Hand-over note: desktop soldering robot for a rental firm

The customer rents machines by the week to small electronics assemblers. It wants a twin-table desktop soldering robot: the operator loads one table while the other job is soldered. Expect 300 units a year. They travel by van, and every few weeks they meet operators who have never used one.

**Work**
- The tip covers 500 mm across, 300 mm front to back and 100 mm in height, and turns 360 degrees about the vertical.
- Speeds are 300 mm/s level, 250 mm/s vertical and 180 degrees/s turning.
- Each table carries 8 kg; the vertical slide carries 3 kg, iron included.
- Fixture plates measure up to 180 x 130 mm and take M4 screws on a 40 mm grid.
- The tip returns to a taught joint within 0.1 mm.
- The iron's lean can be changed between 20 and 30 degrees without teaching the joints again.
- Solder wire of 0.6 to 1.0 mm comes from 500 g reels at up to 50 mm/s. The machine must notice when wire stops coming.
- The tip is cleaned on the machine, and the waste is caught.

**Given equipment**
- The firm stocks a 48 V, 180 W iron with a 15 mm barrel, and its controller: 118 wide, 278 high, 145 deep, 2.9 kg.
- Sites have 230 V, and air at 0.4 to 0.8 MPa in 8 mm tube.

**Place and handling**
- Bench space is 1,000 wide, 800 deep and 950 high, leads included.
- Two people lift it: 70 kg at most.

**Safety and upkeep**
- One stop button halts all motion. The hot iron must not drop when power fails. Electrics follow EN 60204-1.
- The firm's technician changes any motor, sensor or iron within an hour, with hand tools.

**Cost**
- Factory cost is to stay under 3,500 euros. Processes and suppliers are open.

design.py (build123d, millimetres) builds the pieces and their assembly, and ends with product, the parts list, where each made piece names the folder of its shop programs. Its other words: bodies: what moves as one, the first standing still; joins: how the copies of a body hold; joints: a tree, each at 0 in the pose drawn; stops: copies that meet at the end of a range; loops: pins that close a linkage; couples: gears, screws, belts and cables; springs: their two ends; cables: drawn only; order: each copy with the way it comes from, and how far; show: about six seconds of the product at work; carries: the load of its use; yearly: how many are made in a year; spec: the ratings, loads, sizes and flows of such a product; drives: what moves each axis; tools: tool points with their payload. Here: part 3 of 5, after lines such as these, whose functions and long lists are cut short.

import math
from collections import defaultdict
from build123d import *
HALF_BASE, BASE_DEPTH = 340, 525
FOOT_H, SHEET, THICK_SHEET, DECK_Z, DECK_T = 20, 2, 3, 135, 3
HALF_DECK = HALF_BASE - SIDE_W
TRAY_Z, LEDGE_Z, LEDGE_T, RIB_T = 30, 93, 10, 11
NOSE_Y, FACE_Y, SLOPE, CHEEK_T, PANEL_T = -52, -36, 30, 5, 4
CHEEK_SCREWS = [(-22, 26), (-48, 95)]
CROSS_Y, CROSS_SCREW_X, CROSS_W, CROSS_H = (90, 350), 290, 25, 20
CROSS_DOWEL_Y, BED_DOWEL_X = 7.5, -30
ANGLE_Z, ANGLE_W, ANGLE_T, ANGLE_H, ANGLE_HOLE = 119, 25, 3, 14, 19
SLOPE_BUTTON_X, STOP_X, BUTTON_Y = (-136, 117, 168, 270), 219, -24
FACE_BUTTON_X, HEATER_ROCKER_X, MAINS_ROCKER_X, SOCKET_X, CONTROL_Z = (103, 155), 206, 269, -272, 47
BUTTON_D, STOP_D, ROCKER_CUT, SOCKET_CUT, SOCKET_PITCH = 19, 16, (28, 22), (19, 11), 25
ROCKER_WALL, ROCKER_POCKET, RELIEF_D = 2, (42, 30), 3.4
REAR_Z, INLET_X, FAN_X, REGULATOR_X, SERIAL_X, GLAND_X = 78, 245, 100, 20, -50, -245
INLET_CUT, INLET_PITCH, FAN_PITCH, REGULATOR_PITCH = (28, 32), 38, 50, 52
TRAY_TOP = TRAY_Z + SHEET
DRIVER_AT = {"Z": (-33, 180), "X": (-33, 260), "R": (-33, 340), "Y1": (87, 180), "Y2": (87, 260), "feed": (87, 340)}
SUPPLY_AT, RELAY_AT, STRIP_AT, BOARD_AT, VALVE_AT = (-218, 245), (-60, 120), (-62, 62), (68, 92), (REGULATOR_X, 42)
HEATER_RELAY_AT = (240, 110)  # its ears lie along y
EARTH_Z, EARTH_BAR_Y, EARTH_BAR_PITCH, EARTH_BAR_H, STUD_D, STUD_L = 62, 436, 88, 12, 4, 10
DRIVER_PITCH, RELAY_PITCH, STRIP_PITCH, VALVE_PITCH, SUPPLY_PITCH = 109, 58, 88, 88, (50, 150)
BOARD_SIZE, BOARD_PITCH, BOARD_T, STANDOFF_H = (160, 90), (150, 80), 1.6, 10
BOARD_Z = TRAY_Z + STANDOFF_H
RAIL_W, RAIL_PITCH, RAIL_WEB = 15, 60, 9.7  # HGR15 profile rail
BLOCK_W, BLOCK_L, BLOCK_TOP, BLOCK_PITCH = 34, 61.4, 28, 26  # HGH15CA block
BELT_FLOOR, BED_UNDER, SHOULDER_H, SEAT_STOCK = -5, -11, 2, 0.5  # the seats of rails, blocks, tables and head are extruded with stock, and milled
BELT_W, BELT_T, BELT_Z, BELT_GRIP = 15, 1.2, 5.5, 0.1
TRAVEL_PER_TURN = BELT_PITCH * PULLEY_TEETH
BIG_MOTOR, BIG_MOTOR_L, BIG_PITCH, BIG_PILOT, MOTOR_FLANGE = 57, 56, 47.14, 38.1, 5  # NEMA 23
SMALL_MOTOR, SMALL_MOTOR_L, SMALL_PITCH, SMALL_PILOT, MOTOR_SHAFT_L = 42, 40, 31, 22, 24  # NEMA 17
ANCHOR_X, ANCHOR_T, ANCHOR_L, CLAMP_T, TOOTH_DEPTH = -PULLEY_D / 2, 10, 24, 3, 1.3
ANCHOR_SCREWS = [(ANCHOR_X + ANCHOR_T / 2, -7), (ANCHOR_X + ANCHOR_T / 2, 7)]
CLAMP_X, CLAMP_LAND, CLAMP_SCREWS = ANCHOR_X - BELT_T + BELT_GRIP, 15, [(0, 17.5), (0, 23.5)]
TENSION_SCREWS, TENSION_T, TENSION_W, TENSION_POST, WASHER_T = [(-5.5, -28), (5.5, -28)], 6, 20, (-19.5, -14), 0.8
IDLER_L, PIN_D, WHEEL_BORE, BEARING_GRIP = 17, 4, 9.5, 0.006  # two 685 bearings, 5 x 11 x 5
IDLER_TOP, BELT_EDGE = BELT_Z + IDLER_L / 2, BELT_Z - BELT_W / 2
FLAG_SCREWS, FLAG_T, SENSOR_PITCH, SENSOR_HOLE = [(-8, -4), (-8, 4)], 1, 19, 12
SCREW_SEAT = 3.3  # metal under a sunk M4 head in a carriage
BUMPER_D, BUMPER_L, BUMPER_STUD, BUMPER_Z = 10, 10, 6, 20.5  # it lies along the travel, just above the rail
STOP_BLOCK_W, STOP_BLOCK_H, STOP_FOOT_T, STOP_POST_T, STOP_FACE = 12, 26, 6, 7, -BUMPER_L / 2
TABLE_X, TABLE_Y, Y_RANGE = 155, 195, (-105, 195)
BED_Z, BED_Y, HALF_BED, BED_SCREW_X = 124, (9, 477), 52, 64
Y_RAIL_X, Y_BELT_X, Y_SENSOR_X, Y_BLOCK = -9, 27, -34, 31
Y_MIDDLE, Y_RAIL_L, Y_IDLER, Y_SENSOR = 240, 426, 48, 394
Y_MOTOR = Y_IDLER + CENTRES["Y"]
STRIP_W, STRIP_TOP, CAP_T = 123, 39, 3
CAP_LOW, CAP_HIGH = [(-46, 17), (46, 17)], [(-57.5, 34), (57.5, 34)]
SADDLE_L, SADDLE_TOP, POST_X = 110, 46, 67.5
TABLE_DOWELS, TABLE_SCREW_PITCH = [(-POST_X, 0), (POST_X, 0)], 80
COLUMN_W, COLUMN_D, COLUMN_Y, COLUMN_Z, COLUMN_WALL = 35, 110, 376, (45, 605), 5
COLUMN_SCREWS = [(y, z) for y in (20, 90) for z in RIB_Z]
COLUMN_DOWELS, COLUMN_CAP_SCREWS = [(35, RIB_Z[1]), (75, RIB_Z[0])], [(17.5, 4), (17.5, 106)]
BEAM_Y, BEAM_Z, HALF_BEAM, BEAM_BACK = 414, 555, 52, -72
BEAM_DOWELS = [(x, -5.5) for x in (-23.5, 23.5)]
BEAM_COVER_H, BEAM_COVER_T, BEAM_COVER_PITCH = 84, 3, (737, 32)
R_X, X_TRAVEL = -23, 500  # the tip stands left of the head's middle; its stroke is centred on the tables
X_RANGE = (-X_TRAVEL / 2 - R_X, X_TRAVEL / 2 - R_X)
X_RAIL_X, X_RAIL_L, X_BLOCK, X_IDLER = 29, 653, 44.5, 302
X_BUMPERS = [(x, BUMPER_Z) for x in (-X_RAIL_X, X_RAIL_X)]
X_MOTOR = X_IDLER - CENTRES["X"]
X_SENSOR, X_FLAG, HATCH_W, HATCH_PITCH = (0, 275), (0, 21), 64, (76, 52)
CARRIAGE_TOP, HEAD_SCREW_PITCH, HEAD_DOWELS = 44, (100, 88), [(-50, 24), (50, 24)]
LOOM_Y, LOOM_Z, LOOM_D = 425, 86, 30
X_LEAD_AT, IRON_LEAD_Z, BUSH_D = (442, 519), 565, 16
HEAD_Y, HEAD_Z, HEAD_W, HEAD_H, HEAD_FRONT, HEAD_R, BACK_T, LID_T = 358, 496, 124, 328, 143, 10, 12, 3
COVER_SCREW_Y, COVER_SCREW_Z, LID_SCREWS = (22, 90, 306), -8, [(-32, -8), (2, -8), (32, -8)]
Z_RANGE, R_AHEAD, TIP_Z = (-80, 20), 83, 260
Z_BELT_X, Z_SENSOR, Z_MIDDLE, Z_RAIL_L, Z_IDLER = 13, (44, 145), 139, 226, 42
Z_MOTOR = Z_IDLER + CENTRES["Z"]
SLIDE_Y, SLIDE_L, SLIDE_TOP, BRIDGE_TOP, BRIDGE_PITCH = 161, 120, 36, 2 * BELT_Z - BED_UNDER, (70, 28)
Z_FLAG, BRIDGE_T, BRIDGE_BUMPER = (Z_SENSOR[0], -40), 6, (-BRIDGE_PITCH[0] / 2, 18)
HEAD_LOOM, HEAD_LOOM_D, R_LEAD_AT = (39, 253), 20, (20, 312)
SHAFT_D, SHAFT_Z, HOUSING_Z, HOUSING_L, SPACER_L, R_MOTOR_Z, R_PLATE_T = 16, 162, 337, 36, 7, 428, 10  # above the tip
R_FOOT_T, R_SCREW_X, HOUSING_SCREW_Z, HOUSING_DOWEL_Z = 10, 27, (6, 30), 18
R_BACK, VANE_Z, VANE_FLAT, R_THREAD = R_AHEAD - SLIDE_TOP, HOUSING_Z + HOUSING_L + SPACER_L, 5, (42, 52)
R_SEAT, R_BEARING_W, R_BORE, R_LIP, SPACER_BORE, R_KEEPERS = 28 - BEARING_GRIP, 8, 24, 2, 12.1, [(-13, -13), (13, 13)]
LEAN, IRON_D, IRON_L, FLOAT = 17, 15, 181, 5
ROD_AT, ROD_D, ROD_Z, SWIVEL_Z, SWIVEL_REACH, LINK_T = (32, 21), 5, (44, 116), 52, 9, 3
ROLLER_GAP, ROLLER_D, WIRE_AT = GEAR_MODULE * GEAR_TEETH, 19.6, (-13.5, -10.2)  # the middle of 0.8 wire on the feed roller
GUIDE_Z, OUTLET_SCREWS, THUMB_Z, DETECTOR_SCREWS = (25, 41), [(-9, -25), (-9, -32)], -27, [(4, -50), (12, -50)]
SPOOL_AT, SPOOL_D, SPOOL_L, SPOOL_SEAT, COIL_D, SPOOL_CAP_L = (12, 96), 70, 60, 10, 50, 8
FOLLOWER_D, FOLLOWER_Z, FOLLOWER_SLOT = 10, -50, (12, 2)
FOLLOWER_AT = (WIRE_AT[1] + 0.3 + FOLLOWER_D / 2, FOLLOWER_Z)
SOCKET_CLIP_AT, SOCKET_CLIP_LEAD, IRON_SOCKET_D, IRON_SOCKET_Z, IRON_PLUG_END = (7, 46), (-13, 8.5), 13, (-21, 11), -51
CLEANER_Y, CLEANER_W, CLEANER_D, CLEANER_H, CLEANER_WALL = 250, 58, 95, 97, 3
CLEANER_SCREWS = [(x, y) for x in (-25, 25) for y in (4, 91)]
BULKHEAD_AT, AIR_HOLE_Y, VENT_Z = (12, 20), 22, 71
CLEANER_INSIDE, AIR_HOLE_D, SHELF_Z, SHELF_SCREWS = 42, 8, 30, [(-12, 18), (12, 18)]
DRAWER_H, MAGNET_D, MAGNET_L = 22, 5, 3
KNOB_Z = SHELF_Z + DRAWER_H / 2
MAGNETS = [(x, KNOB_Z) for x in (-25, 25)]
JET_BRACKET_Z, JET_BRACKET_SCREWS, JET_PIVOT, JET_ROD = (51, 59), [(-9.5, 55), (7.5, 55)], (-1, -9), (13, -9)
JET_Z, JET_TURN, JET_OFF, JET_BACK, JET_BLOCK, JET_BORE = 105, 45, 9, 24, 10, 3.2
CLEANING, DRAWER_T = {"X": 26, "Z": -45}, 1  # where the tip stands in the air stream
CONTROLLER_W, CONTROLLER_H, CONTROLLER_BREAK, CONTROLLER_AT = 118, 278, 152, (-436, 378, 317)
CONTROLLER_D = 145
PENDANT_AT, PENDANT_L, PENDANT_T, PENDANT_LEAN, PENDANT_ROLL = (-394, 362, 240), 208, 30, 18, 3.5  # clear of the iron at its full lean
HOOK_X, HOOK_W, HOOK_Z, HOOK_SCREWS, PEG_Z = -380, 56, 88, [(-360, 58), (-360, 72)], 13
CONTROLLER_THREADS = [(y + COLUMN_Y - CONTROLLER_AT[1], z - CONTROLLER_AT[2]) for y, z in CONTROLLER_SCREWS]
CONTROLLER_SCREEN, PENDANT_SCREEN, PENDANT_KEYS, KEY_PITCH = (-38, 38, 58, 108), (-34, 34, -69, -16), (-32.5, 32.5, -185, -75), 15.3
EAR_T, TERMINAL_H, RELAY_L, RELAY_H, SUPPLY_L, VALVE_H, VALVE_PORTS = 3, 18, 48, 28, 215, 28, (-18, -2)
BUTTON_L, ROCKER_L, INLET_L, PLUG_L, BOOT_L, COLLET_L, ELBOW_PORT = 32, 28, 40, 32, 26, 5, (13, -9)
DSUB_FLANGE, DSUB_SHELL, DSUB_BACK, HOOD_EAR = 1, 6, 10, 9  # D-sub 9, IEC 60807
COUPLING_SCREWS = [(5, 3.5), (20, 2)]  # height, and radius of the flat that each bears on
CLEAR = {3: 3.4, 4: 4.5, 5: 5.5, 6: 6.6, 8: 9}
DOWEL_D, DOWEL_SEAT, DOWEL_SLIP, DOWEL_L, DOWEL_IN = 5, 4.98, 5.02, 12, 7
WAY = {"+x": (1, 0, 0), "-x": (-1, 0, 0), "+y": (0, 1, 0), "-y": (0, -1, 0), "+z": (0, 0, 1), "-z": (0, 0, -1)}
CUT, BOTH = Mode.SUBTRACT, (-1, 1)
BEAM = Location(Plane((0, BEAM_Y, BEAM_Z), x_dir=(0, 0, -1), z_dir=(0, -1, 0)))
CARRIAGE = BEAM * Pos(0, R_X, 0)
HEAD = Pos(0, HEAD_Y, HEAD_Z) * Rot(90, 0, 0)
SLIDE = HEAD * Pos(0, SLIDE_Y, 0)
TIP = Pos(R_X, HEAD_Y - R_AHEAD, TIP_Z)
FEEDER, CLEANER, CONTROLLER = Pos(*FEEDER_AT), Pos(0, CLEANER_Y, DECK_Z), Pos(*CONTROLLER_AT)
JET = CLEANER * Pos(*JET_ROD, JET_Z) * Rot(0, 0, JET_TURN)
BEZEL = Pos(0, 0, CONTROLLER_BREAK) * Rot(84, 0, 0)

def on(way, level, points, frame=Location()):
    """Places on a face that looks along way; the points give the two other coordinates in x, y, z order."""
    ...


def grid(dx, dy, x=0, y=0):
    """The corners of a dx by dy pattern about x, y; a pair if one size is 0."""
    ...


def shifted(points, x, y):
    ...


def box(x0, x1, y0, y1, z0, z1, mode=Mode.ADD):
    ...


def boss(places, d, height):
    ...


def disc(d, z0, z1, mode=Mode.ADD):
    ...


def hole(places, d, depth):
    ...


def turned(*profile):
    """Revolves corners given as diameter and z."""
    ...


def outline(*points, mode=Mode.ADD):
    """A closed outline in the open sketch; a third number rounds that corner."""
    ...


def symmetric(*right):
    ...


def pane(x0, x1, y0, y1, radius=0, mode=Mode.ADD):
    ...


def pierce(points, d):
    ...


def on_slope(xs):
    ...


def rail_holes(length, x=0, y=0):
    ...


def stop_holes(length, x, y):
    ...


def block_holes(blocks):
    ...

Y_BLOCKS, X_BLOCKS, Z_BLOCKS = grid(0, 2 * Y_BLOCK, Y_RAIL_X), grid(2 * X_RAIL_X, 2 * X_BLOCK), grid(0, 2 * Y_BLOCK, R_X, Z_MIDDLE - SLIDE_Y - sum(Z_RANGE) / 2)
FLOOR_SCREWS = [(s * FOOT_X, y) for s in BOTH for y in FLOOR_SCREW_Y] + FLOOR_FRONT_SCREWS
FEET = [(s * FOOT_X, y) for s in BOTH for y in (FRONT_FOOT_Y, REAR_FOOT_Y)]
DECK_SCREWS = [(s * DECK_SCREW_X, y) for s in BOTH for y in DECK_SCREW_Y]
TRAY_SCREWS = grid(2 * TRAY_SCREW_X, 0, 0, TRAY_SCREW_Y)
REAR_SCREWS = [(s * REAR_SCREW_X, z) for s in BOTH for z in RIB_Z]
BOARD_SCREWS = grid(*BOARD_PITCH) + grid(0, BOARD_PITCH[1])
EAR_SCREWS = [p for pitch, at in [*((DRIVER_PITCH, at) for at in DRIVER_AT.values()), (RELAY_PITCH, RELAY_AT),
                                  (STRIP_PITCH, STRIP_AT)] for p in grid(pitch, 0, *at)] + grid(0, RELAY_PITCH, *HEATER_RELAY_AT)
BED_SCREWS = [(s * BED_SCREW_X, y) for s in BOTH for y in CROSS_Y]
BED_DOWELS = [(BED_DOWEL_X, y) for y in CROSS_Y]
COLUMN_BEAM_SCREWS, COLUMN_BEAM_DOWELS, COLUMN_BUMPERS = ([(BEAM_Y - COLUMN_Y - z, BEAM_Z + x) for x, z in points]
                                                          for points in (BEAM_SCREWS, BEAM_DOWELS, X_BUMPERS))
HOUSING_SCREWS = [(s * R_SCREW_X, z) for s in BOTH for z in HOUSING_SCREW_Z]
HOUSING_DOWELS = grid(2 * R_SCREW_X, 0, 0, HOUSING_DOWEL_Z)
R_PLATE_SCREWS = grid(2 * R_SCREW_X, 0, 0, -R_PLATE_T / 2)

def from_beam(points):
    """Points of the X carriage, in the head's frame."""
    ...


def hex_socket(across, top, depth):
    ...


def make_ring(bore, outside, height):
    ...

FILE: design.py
def make_tip_nut():
    with BuildPart() as nut:
        turned((4.2, 8), (6, 8), (12.5, 13), (12.5, 19.5), (10, 19.5), (10, 13.4), (7.7, 13.4), (7.7, 12), (4.2, 12))
    return nut.part


def make_lead_boot():
    with BuildPart() as boot:
        turned((0, IRON_L), (8, IRON_L), (6, IRON_L + BOOT_L), (0, IRON_L + BOOT_L))
    return boot.part


def make_iron_socket():
    """GX12 line socket at the end of the controller's lead"""
    low, high = IRON_SOCKET_Z
    with BuildPart() as socket:
        turned((0, low - 6), (12, low - 6), (12, low), (IRON_SOCKET_D, low), (IRON_SOCKET_D, high - 4), (9, high), (0, high))
    return socket.part


def make_iron_plug():
    """GX12 plug on the iron's own lead, with its coupling nut"""
    top = IRON_SOCKET_Z[0]
    with BuildPart() as plug:
        turned((0, IRON_PLUG_END), (9, IRON_PLUG_END), (12, IRON_PLUG_END + 5), (12, top - 9), (15, top - 9), (15, top), (12, top), (12, top - 7), (0, top - 7))
    return plug.part


def make_spool():
    with BuildPart() as spool:
        turned((12, 0), (SPOOL_D, 0), (SPOOL_D, 3), (26, 3), (26, SPOOL_L - 3), (SPOOL_D, SPOOL_L - 3), (SPOOL_D, SPOOL_L + 1),
               (SPOOL_D - 6, SPOOL_L + 1), (SPOOL_D - 8, SPOOL_L), (12, SPOOL_L))
        with BuildSketch(Plane.XY.offset(SPOOL_L)):
            SlotArc(Edge.make_three_point_arc((13, -4), (19, -9), (23, -17)), 1.6)  # takes the wire's end
        extrude(amount=-3, mode=CUT)
    return spool.part


def make_solder_coil():
    return make_ring(26, COIL_D, SPOOL_L - 6)


def make_wire_detector():
    """It pulses while the wire moves. No pulses during a feed mean an empty reel, a break, slip or a blocked needle."""
    with BuildPart() as sensor:
        box(-10, 0, -13, 16, -61, -39)
        box(-7, -3, 0, 10, -66, -61)  # keyed socket
        hole(on("-x", -10, [FOLLOWER_AT]), 3.06, 7)
        hole(on("-x", -4, [FOLLOWER_AT]), 10.4, 1.2)
        hole(on("-x", -10, DETECTOR_SCREWS), 3.2, 10)
    return sensor.part


def make_detector_wheel():
    """Follower wheel, axle and optical disc"""
    with BuildPart() as wheel:
        disc(FOLLOWER_D, -WIRE_AT[0] - 0.6, -WIRE_AT[0] + 0.6)
        disc(3, 3, -WIRE_AT[0])
        disc(10, 2.9, 3.9)
    return wheel.part


def make_controller_case():
    half = CONTROLLER_W / 2
    with BuildPart() as case:
        with BuildSketch(Plane.XZ):
            outline(*symmetric((half, 0, 2), (half, CONTROLLER_H, 11)))
        extrude(amount=-CONTROLLER_D)
        with Locations(BEZEL):
            box(-half, half, 0, CONTROLLER_H, -4, 30, CUT)
        for s in BOTH:
            box(s * (half - 1.5), s * (half - 2.2), 0, 1, 0, CONTROLLER_BREAK, CUT)
        hole(on("+x", half, CONTROLLER_THREADS), 4, 8)
        boss(on("+y", CONTROLLER_D, [(0, 80)]), 18, 10)  # mains plug
    return case.part


def make_controller_bezel():
    with BuildPart() as bezel:
        with BuildSketch():
            outline(*symmetric((CONTROLLER_W / 2, 0), (CONTROLLER_W / 2, CONTROLLER_H - CONTROLLER_BREAK + 1, 11)))
        extrude(amount=-4)
        box(*CONTROLLER_SCREEN, -2, 0, CUT)
    return bezel.part


def make_controller_screen():
    with BuildPart() as screen:
        box(*CONTROLLER_SCREEN, -2, -0.6)
    return screen.part


def make_controller_key():
    with BuildPart() as key:
        with BuildSketch():
            RectangleRounded(8, 8, 1)
        extrude(amount=1.5)
    return key.part


def make_controller_pad():
    with BuildPart() as pad:
        turned((0, 0), (34, 0), (33, 2), (15, 2), (15, 0.8), (13, 0.8), (13, 2.4), (0, 2.4))
        with Locations((0, 0, 2)), PolarLocations(12.5, 4, 45):
            Box(11, 1.2, 2.4, mode=CUT)
    return pad.part


def make_controller_stud():
    """The head of one of the case's own screws."""
    with BuildPart() as stud:
        turned((0, 0), (7, 0), (6, 1.2), (0, 1.2))
        hex_socket(2.5, 1.2, 0.8)
    return stud.part


def make_controller_foot():
    with BuildPart() as foot:
        turned((0, 0), (14, 0), (11, -6), (0, -6))
    return foot.part


def pendant_outline():
    sides = symmetric((58, -4, 6), (57, -82, 40), (40, -108, 40), (40, 4 - PENDANT_L, 6))
    outline((0, 3, 300), *sides[:4], (18, -PENDANT_L, 30), (-18, -PENDANT_L, 30), *sides[4:])


def make_pendant_front():
    with BuildPart() as shell:
        with BuildSketch(Plane.XZ.offset(10)):
            pendant_outline()
        extrude(amount=PENDANT_T - 10)
        fillet(shell.faces().sort_by(Axis.Y)[0].edges(), 5)
        with BuildSketch(Plane.XZ.offset(PENDANT_T)):
            pane(*PENDANT_SCREEN, 2)
            pane(*PENDANT_KEYS, 3)
        extrude(amount=-2.5, mode=CUT)
    return shell.part


def make_pendant_back():
    with BuildPart() as shell:
        with BuildSketch(Plane.XZ):
            pendant_outline()
            offset(amount=-1.5)
            outline(*symmetric((33, -6), (30, PEG_Z + 8, 8)))
            outline(*symmetric((26, 2), (24.5, PEG_Z + 2, 4)), mode=CUT)
        extrude(amount=10)
    return shell.part


def make_pendant_screen():
    with BuildPart() as screen:
        with BuildSketch(Plane.XZ.offset(PENDANT_T - 2.5)):
            pane(*PENDANT_SCREEN, 2)
        extrude(amount=1)
    return screen.part


def make_pendant_key(width, height):
    with BuildPart() as key:
        with BuildSketch():
            RectangleRounded(width, height, 2)
        extrude(amount=3)
    return key.part


def dsub_hood():
    """D-sub 9 hood with its ribbed boot; z = 0 is its face."""
    with BuildSketch(Plane.XZ) as side:
        outline(*symmetric((17, 0), (17, HOOD_EAR, 1), (9, HOOD_EAR), (8, 21, 3)))
    extrude(side.sketch, 7.5, both=True)
    disc(6.5, 21, PLUG_L)
    for k in range(3):
        disc(10 - k, 22 + 3.5 * k, 24.2 + 3.5 * k)


def make_pendant_plug():
    with BuildPart() as plug:
        dsub_hood()
        boss(on("+z", HOOD_EAR, grid(SOCKET_PITCH, 0)), 6, 22)
    return plug.part


def make_base_plug():
    with BuildPart() as plug:
        dsub_hood()
        for grown, mode in ((0.6, Mode.ADD), (0.1, CUT)):
            with BuildSketch():
                dsub_shell()
                offset(amount=grown)
            extrude(amount=0.2 - DSUB_SHELL, mode=mode)
        hole(on("+z", HOOD_EAR, grid(SOCKET_PITCH, 0)), 3.2, HOOD_EAR)
    return plug.part


def make_plug_screw():
    with BuildPart() as screw:
        turned((0, -4), (2.4, -4), (3, -3.7), (3, HOOD_EAR), (6, HOOD_EAR), (6, 27), (5, 28), (0, 28))
        box(-0.5, 0.5, -3, 3, 26.5, 28, CUT)
    return screw.part


# ================================================================ Bought electrics and air parts
def dsub_shell():
    outline(*symmetric((7.5, -4.2, 2), (8.7, 4.2, 2)))


def make_dsub_socket():
    """z = 0 is the panel's outer face, so that the whole shell enters the plug."""
    with BuildPart() as socket:
        with BuildSketch():
            RectangleRounded(31, 12.5, 1)
            pierce(grid(SOCKET_PITCH, 0), 3.2)
        extrude(amount=DSUB_FLANGE)
        with BuildSketch(Plane.XY.offset(-DSUB_BACK)):
            dsub_shell()
        extrude(amount=DSUB_BACK + DSUB_FLANGE + DSUB_SHELL)
    return socket.part


def make_jack_post():
    with BuildPart() as post:
        with BuildSketch():
            RegularPolygon(2.5, 6, major_radius=False, rotation=30)
        extrude(amount=DSUB_SHELL)
        disc(3, -6, 0)
        disc(3, 1, DSUB_SHELL, CUT)
    return post.part


def make_push_button():
    with BuildPart() as button:
        turned((0, -BUTTON_L), (14, -BUTTON_L), (14, -18), (BUTTON_D, -18), (BUTTON_D, 0), (22, 0), (22, 0.8), (19, 2), (15, 2), (15, 0.5), (0, 0.5))
    return button.part


def make_button_cap(height):
    with BuildPart() as cap:
        turned((0, 0.5), (14, 0.5), (14, height - 0.6), (12.5, height), (0, height))
    return cap.part


def make_stop_switch():
    with BuildPart() as switch:
        turned((0, -BUTTON_L), (15, -BUTTON_L), (15, -14), (STOP_D, -14), (STOP_D, 0), (40, 0), (40, 1), (22, 1), (20, 9), (0, 9))
    return switch.part


def make_stop_mushroom():
    with BuildPart() as mushroom:
        turned((0, 9), (18, 9), (30, 12), (30, 22), (0, 23.5))
        fillet(mushroom.edges().filter_by(GeomType.CIRCLE).sort_by(Axis.Z)[-1], 4)
    return mushroom.part


def make_rocker_switch():
    width, height = ROCKER_CUT
    with BuildPart() as switch:
        with BuildSketch():
            RectangleRounded(width - 0.3, height - 0.3, 0.3)
        extrude(amount=-20)
        box(-16, 16, -12.5, 12.5, 0, 2.5)
        box(-11, 11, -9, 9, 1, 2.5, CUT)
        for s in BOTH:
            with BuildSketch(Plane.XZ):
                outline((s * (width / 2 - 0.2), -ROCKER_WALL), (s * (width / 2 + 0.4), -ROCKER_WALL), (s * (width / 2 - 0.2), -ROCKER_WALL - 4))
            extrude(amount=4, both=True)
            box(s * (width / 2 - 2.4), s * (width / 2 - 1.2), -8, 8, -17, 0, CUT)
        for x, y in grid(14, 10):
            box(x - 0.4, x + 0.4, y - 3, y + 3, -ROCKER_L, -20)
    return switch.part


def make_rocker():
    with BuildPart() as rocker:
        with BuildSketch(Plane.XZ):
            outline((-10.7, 1), (10.7, 1), (10.7, 7), (0, 4), (-10.7, 3.2))
        extrude(amount=8.7, both=True)
    return rocker.part


def make_mains_inlet():
    with BuildPart() as inlet:
        with BuildSketch():
            RectangleRounded(INLET_PITCH + 8, INLET_CUT[1] + 4, 4)
            pierce(grid(INLET_PITCH, 0), CLEAR[3])
        extrude(amount=EAR_T)
        with BuildSketch():
            RectangleRounded(INLET_CUT[0] - 0.6, INLET_CUT[1] - 0.6, 0.5)
        extrude(amount=-INLET_L)
        with BuildSketch(Plane.XY.offset(EAR_T)):
            outline(*symmetric((12, 4), (12, -7), (7, -12)))  # IEC 60320 C14
        extrude(amount=-16, mode=CUT)
        for x, y in ((-7, -2), (0, -6), (7, -2)):
            box(x - 1, x + 1, y - 2, y + 2, -13, 0)
    return inlet.part


def make_fan():
    with BuildPart() as fan:
        with BuildSketch():
            RectangleRounded(60, 60, 4)
            Circle(28, mode=CUT)
            Circle(13)
            with PolarLocations(20, 7):
                Rectangle(18, 4, rotation=15)
            pierce(grid(FAN_PITCH, FAN_PITCH), 4)
        extrude(amount=-15)
    return fan.part


def eared_base(pitch, width):
    with BuildSketch() as base:
        RectangleRounded(pitch + 7, width, 2)
        pierce(grid(pitch, 0), CLEAR[3])
    extrude(base.sketch, EAR_T)


def make_air_regulator():
    with BuildPart() as regulator:
        eared_base(REGULATOR_PITCH, 24)
        box(-19, 19, -18, 18, EAR_T, 40)
        disc(11, -12, 0)
        boss(on("-y", -18, [(0, 22)]), 28, 30)  # knob
        boss(on("+y", 18, [(0, 22)]), 14, 16)  # push-in inlet for 8 mm tube
        hole(on("+y", 34, [(0, 22)]), 8, 14)
        disc(36, 40, 52)  # gauge
    return regulator.part


def make_air_valve():
    with BuildPart() as valve:
        eared_base(VALVE_PITCH, 22)
        box(-36, 10, -9, 9, EAR_T, 22)
        box(10, 38, -11, 11, EAR_T, VALVE_H)
        boss(on("+z", 22, [(x, 0) for x in VALVE_PORTS]), 10, VALVE_H - 22)
    return valve.part


def make_stepper_driver():
    with BuildPart() as driver:
        eared_base(DRIVER_PITCH, 69)
        box(-50, 50, -24, 34.5, EAR_T, 26.5)
        for x0, x1 in ((-46, -20), (2, 46)):
            box(x0, x1, -34.5, -24, EAR_T, TERMINAL_H)  # plug-in terminals
        for k in range(6):
            box(-50, 50, 8 * k - 17, 8 * k - 13, 22, 26.5, CUT)
    return driver.part


def make_power_supply():
    with BuildPart() as supply:
        box(-57.5, 57.5, -SUPPLY_L / 2, SUPPLY_L / 2, 0, 30)
        box(-50, 50, -SUPPLY_L / 2, -92, TERMINAL_H, 30, CUT)  # terminal row
        hole(on("+z", 30, [(15, 55)]), 56, 2)
        hole(on("-z", 0, grid(*SUPPLY_PITCH)), 4, 6)
    return supply.part


def make_stop_relay():
    with BuildPart() as relay:
        eared_base(RELAY_PITCH, 32)
        box(-RELAY_L / 2, RELAY_L / 2, -16, 16, EAR_T, RELAY_H)
    return relay.part


def make_terminal_strip():
    with BuildPart() as strip:
        eared_base(STRIP_PITCH, 22)
        box(-39, 39, -11, 11, EAR_T, TERMINAL_H)
        with Locations((0, 0, TERMINAL_H + 1.5)), GridLocations(11, 0, 8, 1):
            Box(1, 22, 3)
    return strip.part


def make_earth_bar():
    with BuildPart() as bar:
        eared_base(EARTH_BAR_PITCH, 10)
        box(-40, 40, -5, 5, EAR_T, EARTH_BAR_H)
    return bar.part


def make_home_sensor():
    with BuildPart() as sensor:
        box(-3.5, 3.5, -13, 13, 0, EAR_T)
        box(-6.5, 6.5, -3.5, 3.5, 0, 22)
        box(-2.5, 2.5, -4, 4, 13, 22, CUT)
        hole(on("+z", EAR_T, grid(0, SENSOR_PITCH)), 3.2, EAR_T)
    return sensor.part


def make_sensor_plug():
    """Both halves of the keyed plug on a sensor's short lead, which runs along z."""
    with BuildPart() as plug:
        box(-4.5, 4.5, -2.5, 2.5, -9, 9)
        box(-1.5, 1.5, 2.5, 3.5, -5, 3)
        disc(SENSOR_D, -9, 9, CUT)
    return plug.part


def make_bulkhead():
    with BuildPart() as fitting:
        with BuildSketch():
            RegularPolygon(8.5, 6, major_radius=False, rotation=30)
        extrude(amount=5)
        disc(10, -7, 0)
        disc(13, 5, 9)
        disc(4, -7, 9, CUT)
    return fitting.part


def make_collet():
    with BuildPart() as collet:
        turned((4, 0), (8, 0), (8, 1.5), (11, 1.5), (11, 4), (9, COLLET_L), (4, COLLET_L))
    return collet.part


def make_throttle_elbow():
    """Screws into the jet along +z; the tube leaves along +y."""
    with BuildPart() as elbow:
        turned((0, 4), (5, 4), (5, 0), (9, 0), (9, -3), (11, -3), (11, -15), (7, -15), (7, -18), (3, -18), (3, -23), (6, -23), (6, -28), (0, -28))
        boss(on("+y", 0, [(0, ELBOW_PORT[1])]), 10, ELBOW_PORT[0])
        hole(on("+y", ELBOW_PORT[0], [(0, ELBOW_PORT[1])]), 4, ELBOW_PORT[0] + 2)
        disc(3, ELBOW_PORT[1], 4, CUT)
    return elbow.part


# ================================================================ Where each copy goes, in the order of assembly
PLACES, BODIES = defaultdict(list), defaultdict(list, frame=[])
JOINS, JOINTS, COUPLES, DRIVES, STOPS, SPRINGS = [], [], [], [], [], []
UP, DOWN, FRONT, REAR, LEFT, RIGHT = (WAY[w] for w in ("+z", "-z", "-y", "+y", "-x", "+x"))


def spot(frame, *point):
    return [round(v, 3) for v in (frame * Pos(*point or (0, 0, 0))).position]


def toward(frame, way="+z"):
    return [round(v, 6) for v in (frame * Pos(WAY[way])).position - frame.position]


def fit(piece, body, places, way=None, travel=150):
    """One step: copies of a piece go to their places on a body, along their own z unless a way is given."""
    places = places if isinstance(places, list) else [places]
    names = [f"{piece}-{len(PLACES[piece]) + k + 1}" for k in range(len(places))]
    PLACES[piece] += places
    BODIES[body] += names
    return {"put": names, "from": way or toward(places[0]), "travel": travel}


def last(piece):
    return f"{piece}-{len(PLACES[piece])}"


def joined(step, piece, how, copy=None):
    JOINS.extend([name, f"{piece}-{copy}" if copy else last(piece), how] for name in step["put"])
    return step


def unit(*steps):
    """The parts of one bought unit go in together."""
    return {**steps[0], "put": [name for step in steps for name in step["put"]]}


def in_place(step, how="threaded"):
    return {"put": step["put"], "in_place": how}


def group(name, steps, way, travel=200):
    return [{"group": name, "steps": steps}, {"put": [f"@{name}"], "from": way, "travel": travel}]


def screws(size, body, places, kind="Screw"):
    return fit(f"{kind} {size}", body, places, travel=60)


def bonding_screws(d, length, places):
    """Their toothed washers cut through the anodising, and their threads are left bare, so the joint carries the earth."""
    return [fit(f"Toothed washer M{d}", "frame", places, travel=60), screws(f"M{d}x{length}", "frame", [at * Pos(0, 0, 1) for at in places])]


def set_screw(body, frame, way, radius, points=((0, 0),), length=4):
    """Its tip bears on a shaft of that radius."""
    return screws(f"M3x{length}", body, on(way, (radius + length) * (1 if way[0] == "+" else -1), points, frame), "Set screw")


def dowels(body, places, piece, copy=None):
    return joined(fit("Dowel", body, [at * Pos(0, 0, -DOWEL_IN) for at in places], travel=30), piece, "press", copy)


def grommet(body, at, piece, kind="Grommet"):
    return joined(fit(kind, body, at, travel=40), piece, "press")


def joint(name, kind, carrier, body, frame, way="+z", **more):
    JOINTS.append({"name": name, "type": kind, "on": carrier, "moves": body, "at": spot(frame), "axis": toward(frame, way), **more})


def bearing(size, inner_body, outer_body, at, way, seat):
    return unit(joined(fit(f"Bearing {size} outer ring", outer_body, at, way, 40), seat, "press"), fit(f"Bearing {size} inner ring", inner_body, at))


def wheel_bearings(at, fixed, turning, wheel):
    return [bearing(685, fixed, turning, at, toward(at, "-z"), wheel), bearing(685, fixed, turning, at * Pos(0, 0, IDLER_L - 5), toward(at), wheel)]


def home_sensor(body, at, plug):
    return [fit("Sensor plug", body, plug, toward(at)), fit("Home sensor", body, at), screws("M3x8", body, on("+z", EAR_T, grid(0, SENSOR_PITCH), at))]


def belt_drive(name, frame, fixed, moving, motor, idler, belt, carriage, travel, speed, stepper="Stepper 57", mount=()):
    """Belt, clamp, idler, motor and pulley of one axis; the last four frames lie on the belt's centre line.
    The belt is clamped on the bench. It lies slack while the pulley enters, and is tensioned last."""
    rotor, wheel, up = f"{name} rotor", f"{name} idler", toward(frame)
    pulley, hub = motor * Pos(0, 0, BELT_Z - BED_UNDER), idler * Pos(0, 0, IDLER_TOP) * Rot(180, 0, 0)
    belt_set = [fit("Tension block", fixed, idler), unit(fit("Idler", wheel, hub * Pos(0, 0, IDLER_L / 2)), fit("Idler hub", fixed, hub)),
                joined(fit("Idler pin", fixed, hub), "Tension block", "press"), in_place(fit(f"{name[0]} belt", fixed, belt * Pos(0, 0, BELT_Z))),
                fit("Belt anchor", moving, carriage), fit("Belt clamp", moving, carriage, toward(frame, "-x")),
                screws("M3x12", moving, on("-x", CLAMP_X - CLAMP_T, CLAMP_SCREWS, carriage))]
    steps = [
        *group(f"{name} belt set", belt_set, up), *mount,
        *group(f"{name} motor", [unit(fit(stepper, fixed, motor), fit(f"{stepper} rotor", rotor, motor)), fit("Pulley", rotor, pulley),
                                 *[set_screw(rotor, pulley, way, radius, length=3) for way, radius in (("+x", 3.5), ("+y", 4))]], toward(motor, "-z")),
        screws("M4x10", fixed, on("-z", -MOTOR_FLANGE, grid(BIG_PITCH, BIG_PITCH), motor)),
        fit("Washer M4", fixed, on("+z", BELT_FLOOR + TENSION_T, TENSION_SCREWS, idler)),
        screws("M4x12", fixed, on("+z", BELT_FLOOR + TENSION_T + WASHER_T, TENSION_SCREWS, idler))]
    joint(name, "slide", fixed, moving, carriage, "+y", range=list(travel))
    joint(rotor, "hinge", fixed, rotor, belt)
    joint(wheel, "hinge", fixed, wheel, idler)
    COUPLES.append({"follows": rotor, "drive": name, "ratio": -360 / TRAVEL_PER_TURN, "between": [last("Pulley"), last("Belt anchor")], "belt": last(f"{name[0]} belt")})
    COUPLES.append({"follows": wheel, "drive": rotor, "ratio": 1, "between": [last("Idler"), last("Pulley")], "belt": last(f"{name[0]} belt")})
    # 1.2 N m holding and 0.8 N m at 300 rpm, on a pitch radius of 9.55 mm; 1.9 and 1.1 N m from the longer Z motor.
    # The brake's 1.5 N m hold 157 N; the loaded Z slide weighs 53 N.
    # The strands are set to 42 N each and pull 16.5 from the motor's face: 1.4 N m, where the motor bears 1.5.
    rated, peak = (115, 199) if stepper == "Brake stepper" else (84, 125)
    DRIVES.append({"joint": name, "by": [last(stepper), last(f"{stepper} rotor")], "rated": rated, "peak": peak, "speed": speed, "brake": stepper == "Brake stepper"})
    return steps


def guide(piece, length, at, fixed, moving, blocks):
    return [fit(piece, fixed, at), screws("M4x16", fixed, on("+z", RAIL_WEB, rail_holes(length), at)),
            *[fit("Rail block", moving, block, toward(at, "-y"), length + 80) for block in reversed(blocks)]]


def end_stops(body, frame, holes):
    """A stop block with its bumper at the rail's start, and one at its end if there is a second hole."""
    places = [at * Rot(0, 0, 180 * k) for k, at in enumerate(on("+z", 0, holes, frame))]
    return [fit("Stop block", body, places), screws("M4x12", body, [at * Pos(0, 0, STOP_FOOT_T) for at in places]),
            *[fit("Bumper", body, on("+y", STOP_FACE, [(0, BUMPER_Z)], at), travel=15) for at in places]]


def carriage_group(piece, body, at, flag):
    return [fit(piece, body, at), fit("Home flag", body, at * Pos(*flag, BLOCK_TOP), toward(at, "-z")),
            screws("M3x6", body, on("-z", BLOCK_TOP - FLAG_T, shifted(FLAG_SCREWS, *flag), at))]

def carriage_screws(body, at, blocks, belt_x):
    seat = BLOCK_TOP + SCREW_SEAT
    return [screws("M4x8", body, on("+z", seat, block_holes(blocks), at)), screws("M4x10", body, on("+z", seat, shifted(ANCHOR_SCREWS, belt_x, 0), at))]


def panel_button(switch, cap, nut, at):
    return [unit(fit(switch, "frame", at), fit(cap, "frame", at)), fit(nut, "frame", at * Pos(0, 0, -PANEL_T) * Rot(180, 0, 0), travel=50)]


def dsub_socket(at):
    return [fit("D-sub socket", "frame", at), fit("Jack post", "frame", on("+z", DSUB_FLANGE, grid(SOCKET_PITCH, 0), at), travel=30)]


def earth_lug(at):
    return [fit("Toothed washer", "frame", at, travel=20), fit("Earth lug", "frame", at * Pos(0, 0, 1), travel=20)]


def earth_screw(piece):
    return [*earth_lug(EARTHS[piece]), screws("M4x6", "frame", EARTHS[piece] * Pos(0, 0, 2))]


def earth_stud(piece, thickness):
    at, face = EARTHS[piece], EARTHS[piece] * Pos(0, 0, thickness)
    return [joined(fit("Stud", "frame", at, toward(at, "-z"), 15), piece, "press"), *earth_lug(face), fit("Nut M4", "frame", face * Pos(0, 0, 2), travel=20)]


def front_steps():
    steps = [fit("Front panel", "frame", Location()), *earth_screw("Front panel")]
    for at in on_slope(SLOPE_BUTTON_X):
        steps += panel_button("Push button", "Flat button cap", "Button nut", at)
    steps += panel_button("Stop switch", "Stop mushroom", "Stop switch nut", STOP_AT)
    for at in FACE_BUTTONS:
        steps += panel_button("Push button", "Raised button cap", "Button nut", at)
    for at, rocker in zip(on("-y", FACE_Y, [(HEATER_ROCKER_X, CONTROL_Z), (MAINS_ROCKER_X, CONTROL_Z)]), ("Heater rocker", "Mains rocker")):
        steps.append(unit(joined(fit("Rocker switch", "frame", at), "Front panel", "snap"), fit(rocker, "frame", at)))
    steps += dsub_socket(FRONT_SOCKET)
    for s, way in ((-1, "-x"), (1, "+x")):
        steps += [fit("Cheek", "frame", Pos(s * (HALF_BASE - CHEEK_T / 2), 0, 0), WAY[way]),
                  screws("M3x12", "frame", on(way, s * HALF_BASE, CHEEK_SCREWS), "Button screw")]
    return steps


def tray_steps():
    stand = lambda at: Pos(*at, TRAY_TOP)
    posts = shifted(BOARD_SCREWS, *BOARD_AT)
    return [fit("Tray", "frame", Pos(0, 0, TRAY_Z)),
            joined(fit("Standoff", "frame", on("+z", TRAY_Z, posts)), "Tray", "press"),
            joined(fit("Clinch nut", "frame", on("-z", TRAY_Z, EAR_SCREWS), travel=15), "Tray", "press"), *earth_stud("Tray", SHEET),
            fit("Power supply", "frame", stand(SUPPLY_AT)), screws("M4x6", "frame", on("-z", TRAY_Z, grid(*SUPPLY_PITCH, *SUPPLY_AT)), "Button screw"),
            fit("Stepper driver", "frame", [stand(at) for at in DRIVER_AT.values()]), fit("Stop relay", "frame", [stand(RELAY_AT), stand(HEATER_RELAY_AT) * Rot(0, 0, 90)]),
            fit("Terminal strip", "frame", stand(STRIP_AT)), screws("M3x8", "frame", on("+z", TRAY_TOP + EAR_T, EAR_SCREWS)),
            fit("Control board", "frame", Pos(*BOARD_AT, BOARD_Z)), screws("M3x6", "frame", on("+z", BOARD_Z + BOARD_T, posts))]


def rear_steps():
    outside = lambda x: Pos(x, BASE_DEPTH + THICK_SHEET, REAR_Z) * Rot(-90, 0, 0)
    inside = lambda x: outside(x) * Pos(0, 0, -THICK_SHEET)
    return [fit("Rear panel", "frame", Pos(0, BASE_DEPTH, 0)), *earth_stud("Rear panel", THICK_SHEET),
            fit("Air valve", "frame", VALVE), screws("M3x6", "frame", on("+z", EAR_T, grid(VALVE_PITCH, 0), VALVE)),
            fit("Mains inlet", "frame", outside(INLET_X)), screws("M3x6", "frame", on("+z", EAR_T, grid(INLET_PITCH, 0), outside(INLET_X))),
            fit("Air regulator", "frame", outside(REGULATOR_X)), screws("M3x6", "frame", on("+z", EAR_T, grid(REGULATOR_PITCH, 0), outside(REGULATOR_X))),
            fit("Fan", "frame", inside(FAN_X), FRONT), screws("M4x12", "frame", on("+z", 0, grid(FAN_PITCH, FAN_PITCH), outside(FAN_X)), "Button screw"),
            *dsub_socket(outside(SERIAL_X)),
            fit("Cable gland", "frame", outside(GLAND_X)), fit("Gland nut", "frame", inside(GLAND_X) * Rot(180, 0, 0))]


def base_steps():
    return [fit("Left side member", "frame", Pos(-HALF_BASE, 0, 0)), fit("Right side member", "frame", Pos(HALF_BASE, 0, 0)),
            *[dowels("frame", on("+z", LEDGE_Z, [(s * CROSS_SCREW_X, y + CROSS_DOWEL_Y) for y in CROSS_Y]), f"{side} side member") for side, s in (("Left", -1), ("Right", 1))],
            *[{"put": fit("Cross member", "frame", Pos(0, y, LEDGE_Z))["put"], "path": [[0, 0, 8], [0, 250 * s, 0]]} for y, s in zip(CROSS_Y, BOTH)],
            *bonding_screws(5, 30, on("+z", LEDGE_Z + CROSS_H, [(s * CROSS_SCREW_X, y) for s in BOTH for y in CROSS_Y])),
            *earth_screw("Left side member"), *earth_screw("Right side member"),
            fit("Earth bar", "frame", EARTH_BAR), screws("M3x8", "frame", on("+z", EAR_T, grid(EARTH_BAR_PITCH, 0), EARTH_BAR)),
            grommet("frame", on("-x", -HALF_DECK, [(LOOM_Y, LOOM_Z)]), "Left side member", "Loom sleeve"),
            *group("front", front_steps(), FRONT),
            fit("Corner angle", "frame", Pos(-HALF_DECK, 0, ANGLE_Z), RIGHT, 30), fit("Corner angle", "frame", Pos(HALF_DECK, 0, ANGLE_Z) * Rot(0, 0, 90), LEFT, 30),
            screws("M4x8", "frame", on("+y", ANGLE_T, grid(2 * (HALF_DECK - ANGLE_HOLE), 0, 0, ANGLE_Z))),
            screws("M4x8", "frame", on("+x", ANGLE_T - HALF_DECK, [(ANGLE_HOLE, ANGLE_Z)])), screws("M4x8", "frame", on("-x", HALF_DECK - ANGLE_T, [(ANGLE_HOLE, ANGLE_Z)])),
            *group("floor", [fit("Floor", "frame", Pos(0, 0, FOOT_H)), *earth_stud("Floor", SHEET)], DOWN),
            screws("M4x8", "frame", on("-z", FOOT_H, FLOOR_SCREWS), "Button screw"),
            fit("Foot", "frame", on("+z", FOOT_H, FEET), DOWN)]


def electrics_steps():
    return [*group("electrics", tray_steps(), REAR, 520), screws("M4x8", "frame", on("+z", TRAY_TOP, TRAY_SCREWS)),
            *group("rear", rear_steps(), REAR), screws("M4x10", "frame", on("+y", BASE_DEPTH + THICK_SHEET, REAR_SCREWS), "Button screw")]


def bed_steps(name, bed):
    table, along = f"table {name[1]}", lambda y: bed * Pos(Y_BELT_X, y, 0)
    steps = [fit("Y bed", "frame", bed),
             *guide("Y rail", Y_RAIL_L, bed * Pos(Y_RAIL_X, Y_MIDDLE, 0), "frame", table, on("+z", 0, shifted(Y_BLOCKS, 0, TABLE_Y), bed)),
             *end_stops("frame", bed, stop_holes(Y_RAIL_L, Y_RAIL_X, Y_MIDDLE)),
             *home_sensor("frame", bed * Pos(Y_SENSOR_X, Y_SENSOR, BELT_FLOOR), on("-z", BED_UNDER - 11, [(Y_SENSOR_X, Y_SENSOR)], bed)),
             *belt_drive(name, bed, "frame", table, along(Y_MOTOR) * Pos(0, 0, BED_UNDER), along(Y_IDLER), along(Y_MOTOR), along(TABLE_Y), Y_RANGE, 300)]
    pins = [dowels("frame", on("+z", BED_UNDER, [at], bed), "Cross member", k) for k, at in enumerate(BED_DOWELS, 1)]
    return [*pins, *group(f"{name} bed", steps, UP), *bonding_screws(5, 16, on("+z", BELT_FLOOR, BED_SCREWS, bed))]


def table_steps(name, bed):
    table, at = f"table {name[1]}", bed * Pos(0, TABLE_Y, 0)
    steps = [*group(f"{name} saddle", carriage_group("Saddle", table, at, (Y_SENSOR_X, 0)), UP), *carriage_screws(table, at, Y_BLOCKS, Y_BELT_X)]
    ends = (("-y", BED_Y[0], BED_Y[0] - CAP_T), ("+y", BED_Y[1] + CAP_T, BED_Y[1] + CAP_T))
    for way, y, face in ends:
        steps += [fit("Y end cap", "frame", bed * Pos(0, y, 0), WAY[way], 15), screws("M4x10", "frame", on(way, face, CAP_LOW, bed), "Button screw")]
    return [*steps, fit("Y cover strip", "frame", bed), *[screws("M3x8", "frame", on(way, face, CAP_HIGH, bed), "Button screw") for way, _, face in ends],
            dowels(table, on("+z", SADDLE_TOP, TABLE_DOWELS, at), "Saddle"), fit("Table", table, at * Pos(0, 0, SADDLE_TOP), travel=20),
            screws("M4x10", table, on("+z", SADDLE_TOP + SCREW_SEAT, grid(2 * POST_X, TABLE_SCREW_PITCH), at))]


def deck_steps():
    arm = CLEANER * Pos(*JET_ROD, JET_BRACKET_Z[1] + JET_BLOCK / 2)
    holder = [fit("Jet bracket", "frame", CLEANER), fit("Jet arm", "frame", arm), screws("M3x16", "frame", on("-z", JET_BRACKET_Z[0], [JET_PIVOT], CLEANER)),
              fit("Jet rod", "frame", arm * Pos(0, 0, -JET_BLOCK / 2)), screws("M3x6", "frame", on("+x", ROD_D / 2 + 6, [(0, 0)], arm)),
              fit("Jet clamp", "frame", JET), set_screw("frame", JET, "-x", ROD_D / 2),
              fit("Air jet", "frame", AIR_JET, toward(ELBOW, "-z")), screws("M3x6", "frame", on("+z", ROD_D / 2 + 6, [(JET_OFF, 0)], JET)),
              unit(fit("Throttle elbow", "frame", ELBOW, toward(ELBOW, "-z")), fit("Elbow collet", "frame", ELBOW_COLLET))]
    steps = [fit("Deck", "frame", Pos(0, 0, DECK_Z)), *earth_stud("Deck", DECK_T), grommet("frame", CLEANER * Pos(BULKHEAD_AT[0], AIR_HOLE_Y, 0), "Deck", "Small grommet"),
             fit("Cleaner box", "frame", CLEANER), screws("M3x8", "frame", on("-z", -DECK_T, CLEANER_SCREWS, CLEANER)),
             unit(fit("Bulkhead", "frame", BULKHEAD), fit("Bulkhead collet", "frame", BULKHEAD * Pos(0, 0, 9))),
             fit("Cleaner shelf", "frame", CLEANER), screws("M3x6", "frame", on("+y", CLEANER_D, SHELF_SCREWS, CLEANER)),
             joined(fit("Magnet", "frame", on("+y", CLEANER_D - MAGNET_L, MAGNETS, CLEANER), travel=20), "Cleaner box", "glue"),
             *group("jet", holder, FRONT), screws("M3x8", "frame", on("-y", -4, JET_BRACKET_SCREWS, CLEANER)),
             fit("Cleaner lid", "frame", CLEANER * Pos(0, 0, CLEANER_H)),
             screws("M3x8", "frame", on("+z", CLEANER_H + SHEET, CLEANER_SCREWS[1::2], CLEANER), "Button screw")]
    (knob,) = on("+y", CLEANER_D + DRAWER_T, [(0, KNOB_Z)], CLEANER)
    drawer = [fit("Waste drawer", "frame", CLEANER * Pos(0, 0, SHELF_Z)), screws("M4x10", "frame", on("-y", CLEANER_D, [(0, KNOB_Z)], CLEANER), "Button screw"),
              fit("Knurled nut", "frame", knob)]
    JOINS.extend(["Waste drawer-1", f"Magnet-{k}", "magnet"] for k in (1, 2))
    return [*group("deck", steps, UP), screws("M3x8", "frame", on("+z", DECK_Z, DECK_SCREWS), "Countersunk screw"),
            *group("drawer", drawer, REAR)]


def column_steps(side, way, s):
    at = Pos(s * HALF_BASE, COLUMN_Y, 0)
    return [dowels("frame", on(way, 0, COLUMN_DOWELS, at), f"{side} side member"), fit(f"{side} column", "frame", at, WAY[way]),
            *bonding_screws(6, 16, on(way, s * COLUMN_WALL, COLUMN_SCREWS, at)),
            fit(f"{side} column cap", "frame", at * Pos(0, 0, COLUMN_Z[1])),
            screws("M3x8", "frame", on("+z", COLUMN_Z[1] + SHEET, [(s * x, y) for x, y in COLUMN_CAP_SCREWS], at), "Button screw")]


def bridge_steps():
    motor, idler = (BEAM * Pos(0, y, 0) * Rot(0, 0, 180) for y in (X_MOTOR, X_IDLER))
    hatch = BEAM * Pos(0, X_MOTOR, BEAM_BACK)
    beam = [fit("Beam", "frame", BEAM), *home_sensor("frame", BEAM * Pos(*X_SENSOR, BELT_FLOOR), on("-z", BED_UNDER - 11, [X_SENSOR], BEAM)),
            *[step for s in BOTH for step in guide("X rail", X_RAIL_L, BEAM * Pos(s * X_RAIL_X, 0, 0), "frame", "head",
                                                   on("+z", 0, grid(0, 2 * X_BLOCK, s * X_RAIL_X), CARRIAGE))],
            *belt_drive("X", BEAM, "frame", "head", motor * Pos(0, 0, BED_UNDER), idler, motor, CARRIAGE, X_RANGE, 300),
            fit("Motor hatch", "frame", hatch, REAR), screws("M3x6", "frame", on("-z", -SHEET, grid(*HATCH_PITCH), hatch)),
            *group("carriage", carriage_group("X carriage", "head", CARRIAGE, X_FLAG), FRONT), *carriage_screws("head", CARRIAGE, X_BLOCKS, 0),
            *[dowels("frame", on(way, s * HALF_BASE, BEAM_DOWELS, BEAM), "Beam") for way, s in (("-y", -1), ("+y", 1))]]
    beam_screws = lambda way, s: bonding_screws(6, 16, on(way, s * (HALF_BASE + COLUMN_WALL), shifted(COLUMN_BEAM_SCREWS, COLUMN_Y, 0)))
    return [*column_steps("Left", "-x", -1), grommet("frame", Pos(-HALF_BASE, COLUMN_Y, COLUMN_Z[1]), "Left column cap", "Edge trim"),
            grommet("frame", on("+x", -HALF_BASE, [X_LEAD_AT]), "Left column"),
            grommet("frame", on("+y", COLUMN_Y + COLUMN_D, [(-HALF_BASE - COLUMN_W / 2, IRON_LEAD_Z)]), "Left column"),
            *group("beam", beam, RIGHT, 40), *beam_screws("-x", -1), *column_steps("Right", "+x", 1), *beam_screws("+x", 1),
            *[fit("Bumper", "frame", on(way, s * HALF_BASE, X_BUMPERS, BEAM), travel=15) for way, s in (("+y", -1), ("-y", 1))],
            fit("Beam cover", "frame", Pos(0, COLUMN_Y, BEAM_Z), FRONT),
            screws("M4x10", "frame", on("-y", COLUMN_Y - BEAM_COVER_T, grid(*BEAM_COVER_PITCH, 0, BEAM_Z)), "Button screw")]


def r_axis_steps():
    housing, plate = TIP * Pos(0, 0, HOUSING_Z), TIP * Pos(0, 0, R_MOTOR_Z)
    motor, coupling = plate * Rot(180, 0, 90), housing * Pos(0, 0, R_THREAD[1] + 1) * Rot(0, 0, -90)
    spindle = [fit("R housing", "slide", housing), bearing(7001, "shaft", "slide", housing, UP, "R housing"),
               fit("R outer sleeve", "slide", housing * Pos(0, 0, R_BEARING_W)), fit("R sleeve", "shaft", housing * Pos(0, 0, R_BEARING_W)),
               bearing(7001, "shaft", "slide", housing * Pos(0, 0, HOUSING_L - R_BEARING_W), UP, "R housing"),
               fit("Wide washer", "slide", on("+z", HOUSING_L, R_KEEPERS, housing)),
               screws("M4x8", "slide", on("+z", HOUSING_L + 1, R_KEEPERS, housing), "Button screw"), fit("R shaft", "shaft", housing, DOWN),
               fit("R spacer", "shaft", housing * Pos(0, 0, HOUSING_L)), fit("R vane", "shaft", TIP * Pos(0, 0, VANE_Z)),
               fit("Locknut", "shaft", TIP * Pos(0, 0, VANE_Z + FLAG_T)), fit("Coupling", "shaft", coupling)]
    drive = [fit("R motor plate", "slide", plate), unit(fit("Stepper 42", "slide", motor, UP), fit("Stepper 42 rotor", "shaft", motor)),
             screws("M3x8", "slide", on("+z", 4.5, grid(SMALL_PITCH, SMALL_PITCH), motor))]
    JOINS.extend([f"Bearing 7001 inner ring-{k}", "R shaft-1", "press"] for k in (1, 2))
    joint("R", "hinge", "slide", "shaft", housing, range=[-180, 180])
    DRIVES.append({"joint": "R", "by": [last("Stepper 42"), last("Stepper 42 rotor")], "rated": 0.35, "peak": 0.45, "speed": 180, "brake": False})
    return [*home_sensor("slide", TIP * Pos(0, R_BACK, VANE_Z + 0.5) * Rot(90, 0, 90), on("-z", 618, [R_LEAD_AT])),
            dowels("slide", on("-y", R_BACK, HOUSING_DOWELS, housing), "Z slide"),
            *group("spindle", spindle, FRONT), screws("M4x16", "slide", on("-y", R_BACK - R_FOOT_T, HOUSING_SCREWS, housing)),
            *group("R motor", drive, UP, 20), screws("M4x16", "slide", on("-y", R_BACK - R_FOOT_T, R_PLATE_SCREWS, plate)),
            *[set_screw("shaft", coupling, "+x", radius, [(0, z)]) for z, radius in COUPLING_SCREWS]]


def z_bridge_steps(at):
    bridge = [fit("Z motor bridge", "head", at), fit("Bumper", "head", on("-y", -BIG_MOTOR / 2, [BRIDGE_BUMPER], at), travel=15)]
    return [*group("Z bridge", bridge, FRONT), screws("M4x30", "head", on("+z", BRIDGE_TOP, grid(*BRIDGE_PITCH), at))]


def head_steps():
    along = lambda y: HEAD * Pos(Z_BELT_X, y, 0)
    return [dowels("head", on("+z", CARRIAGE_TOP, HEAD_DOWELS, BEAM), "X carriage"), fit("Back plate", "head", HEAD),
            screws("M5x16", "head", on("+z", BELT_FLOOR, from_beam(grid(*HEAD_SCREW_PITCH)), HEAD)),
            grommet("head", on("-z", -BACK_T, [HEAD_LOOM], HEAD), "Back plate", "Large grommet"),
            *guide("Z rail", Z_RAIL_L, HEAD * Pos(R_X, Z_MIDDLE, 0), "head", "slide", on("+z", 0, Z_BLOCKS, SLIDE)),
            *end_stops("head", HEAD, stop_holes(Z_RAIL_L, R_X, Z_MIDDLE)[:1]),
            *home_sensor("head", HEAD * Pos(*Z_SENSOR, BELT_FLOOR), on("-z", -BACK_T - 15, [Z_SENSOR], HEAD)),
            *belt_drive("Z", HEAD, "head", "slide", along(Z_MOTOR) * Pos(0, 0, BRIDGE_TOP) * Rot(180, 0, 90), along(Z_IDLER), along(Z_MOTOR), along(SLIDE_Y), Z_RANGE, 250,
                        "Brake stepper", z_bridge_steps(along(Z_MOTOR))),
            *group("slide plate", carriage_group("Z slide", "slide", SLIDE, Z_FLAG), FRONT), *carriage_screws("slide", SLIDE, Z_BLOCKS, Z_BELT_X),
            *r_axis_steps(),
            fit("Head bottom", "head", HEAD, DOWN, 100), screws("M3x8", "head", on("-y", -LID_T, LID_SCREWS, HEAD), "Button screw"),
            fit("Head cover", "head", HEAD),
            *[screws("M3x8", "head", on(way, s * HEAD_W / 2, [(y, COVER_SCREW_Z) for y in COVER_SCREW_Y], HEAD), "Button screw") for way, s in (("-x", -1), ("+x", 1))],
            fit("Head top", "head", HEAD * Pos(0, HEAD_H, 0), UP), screws("M3x8", "head", on("+y", HEAD_H + LID_T, LID_SCREWS, HEAD), "Button screw")]
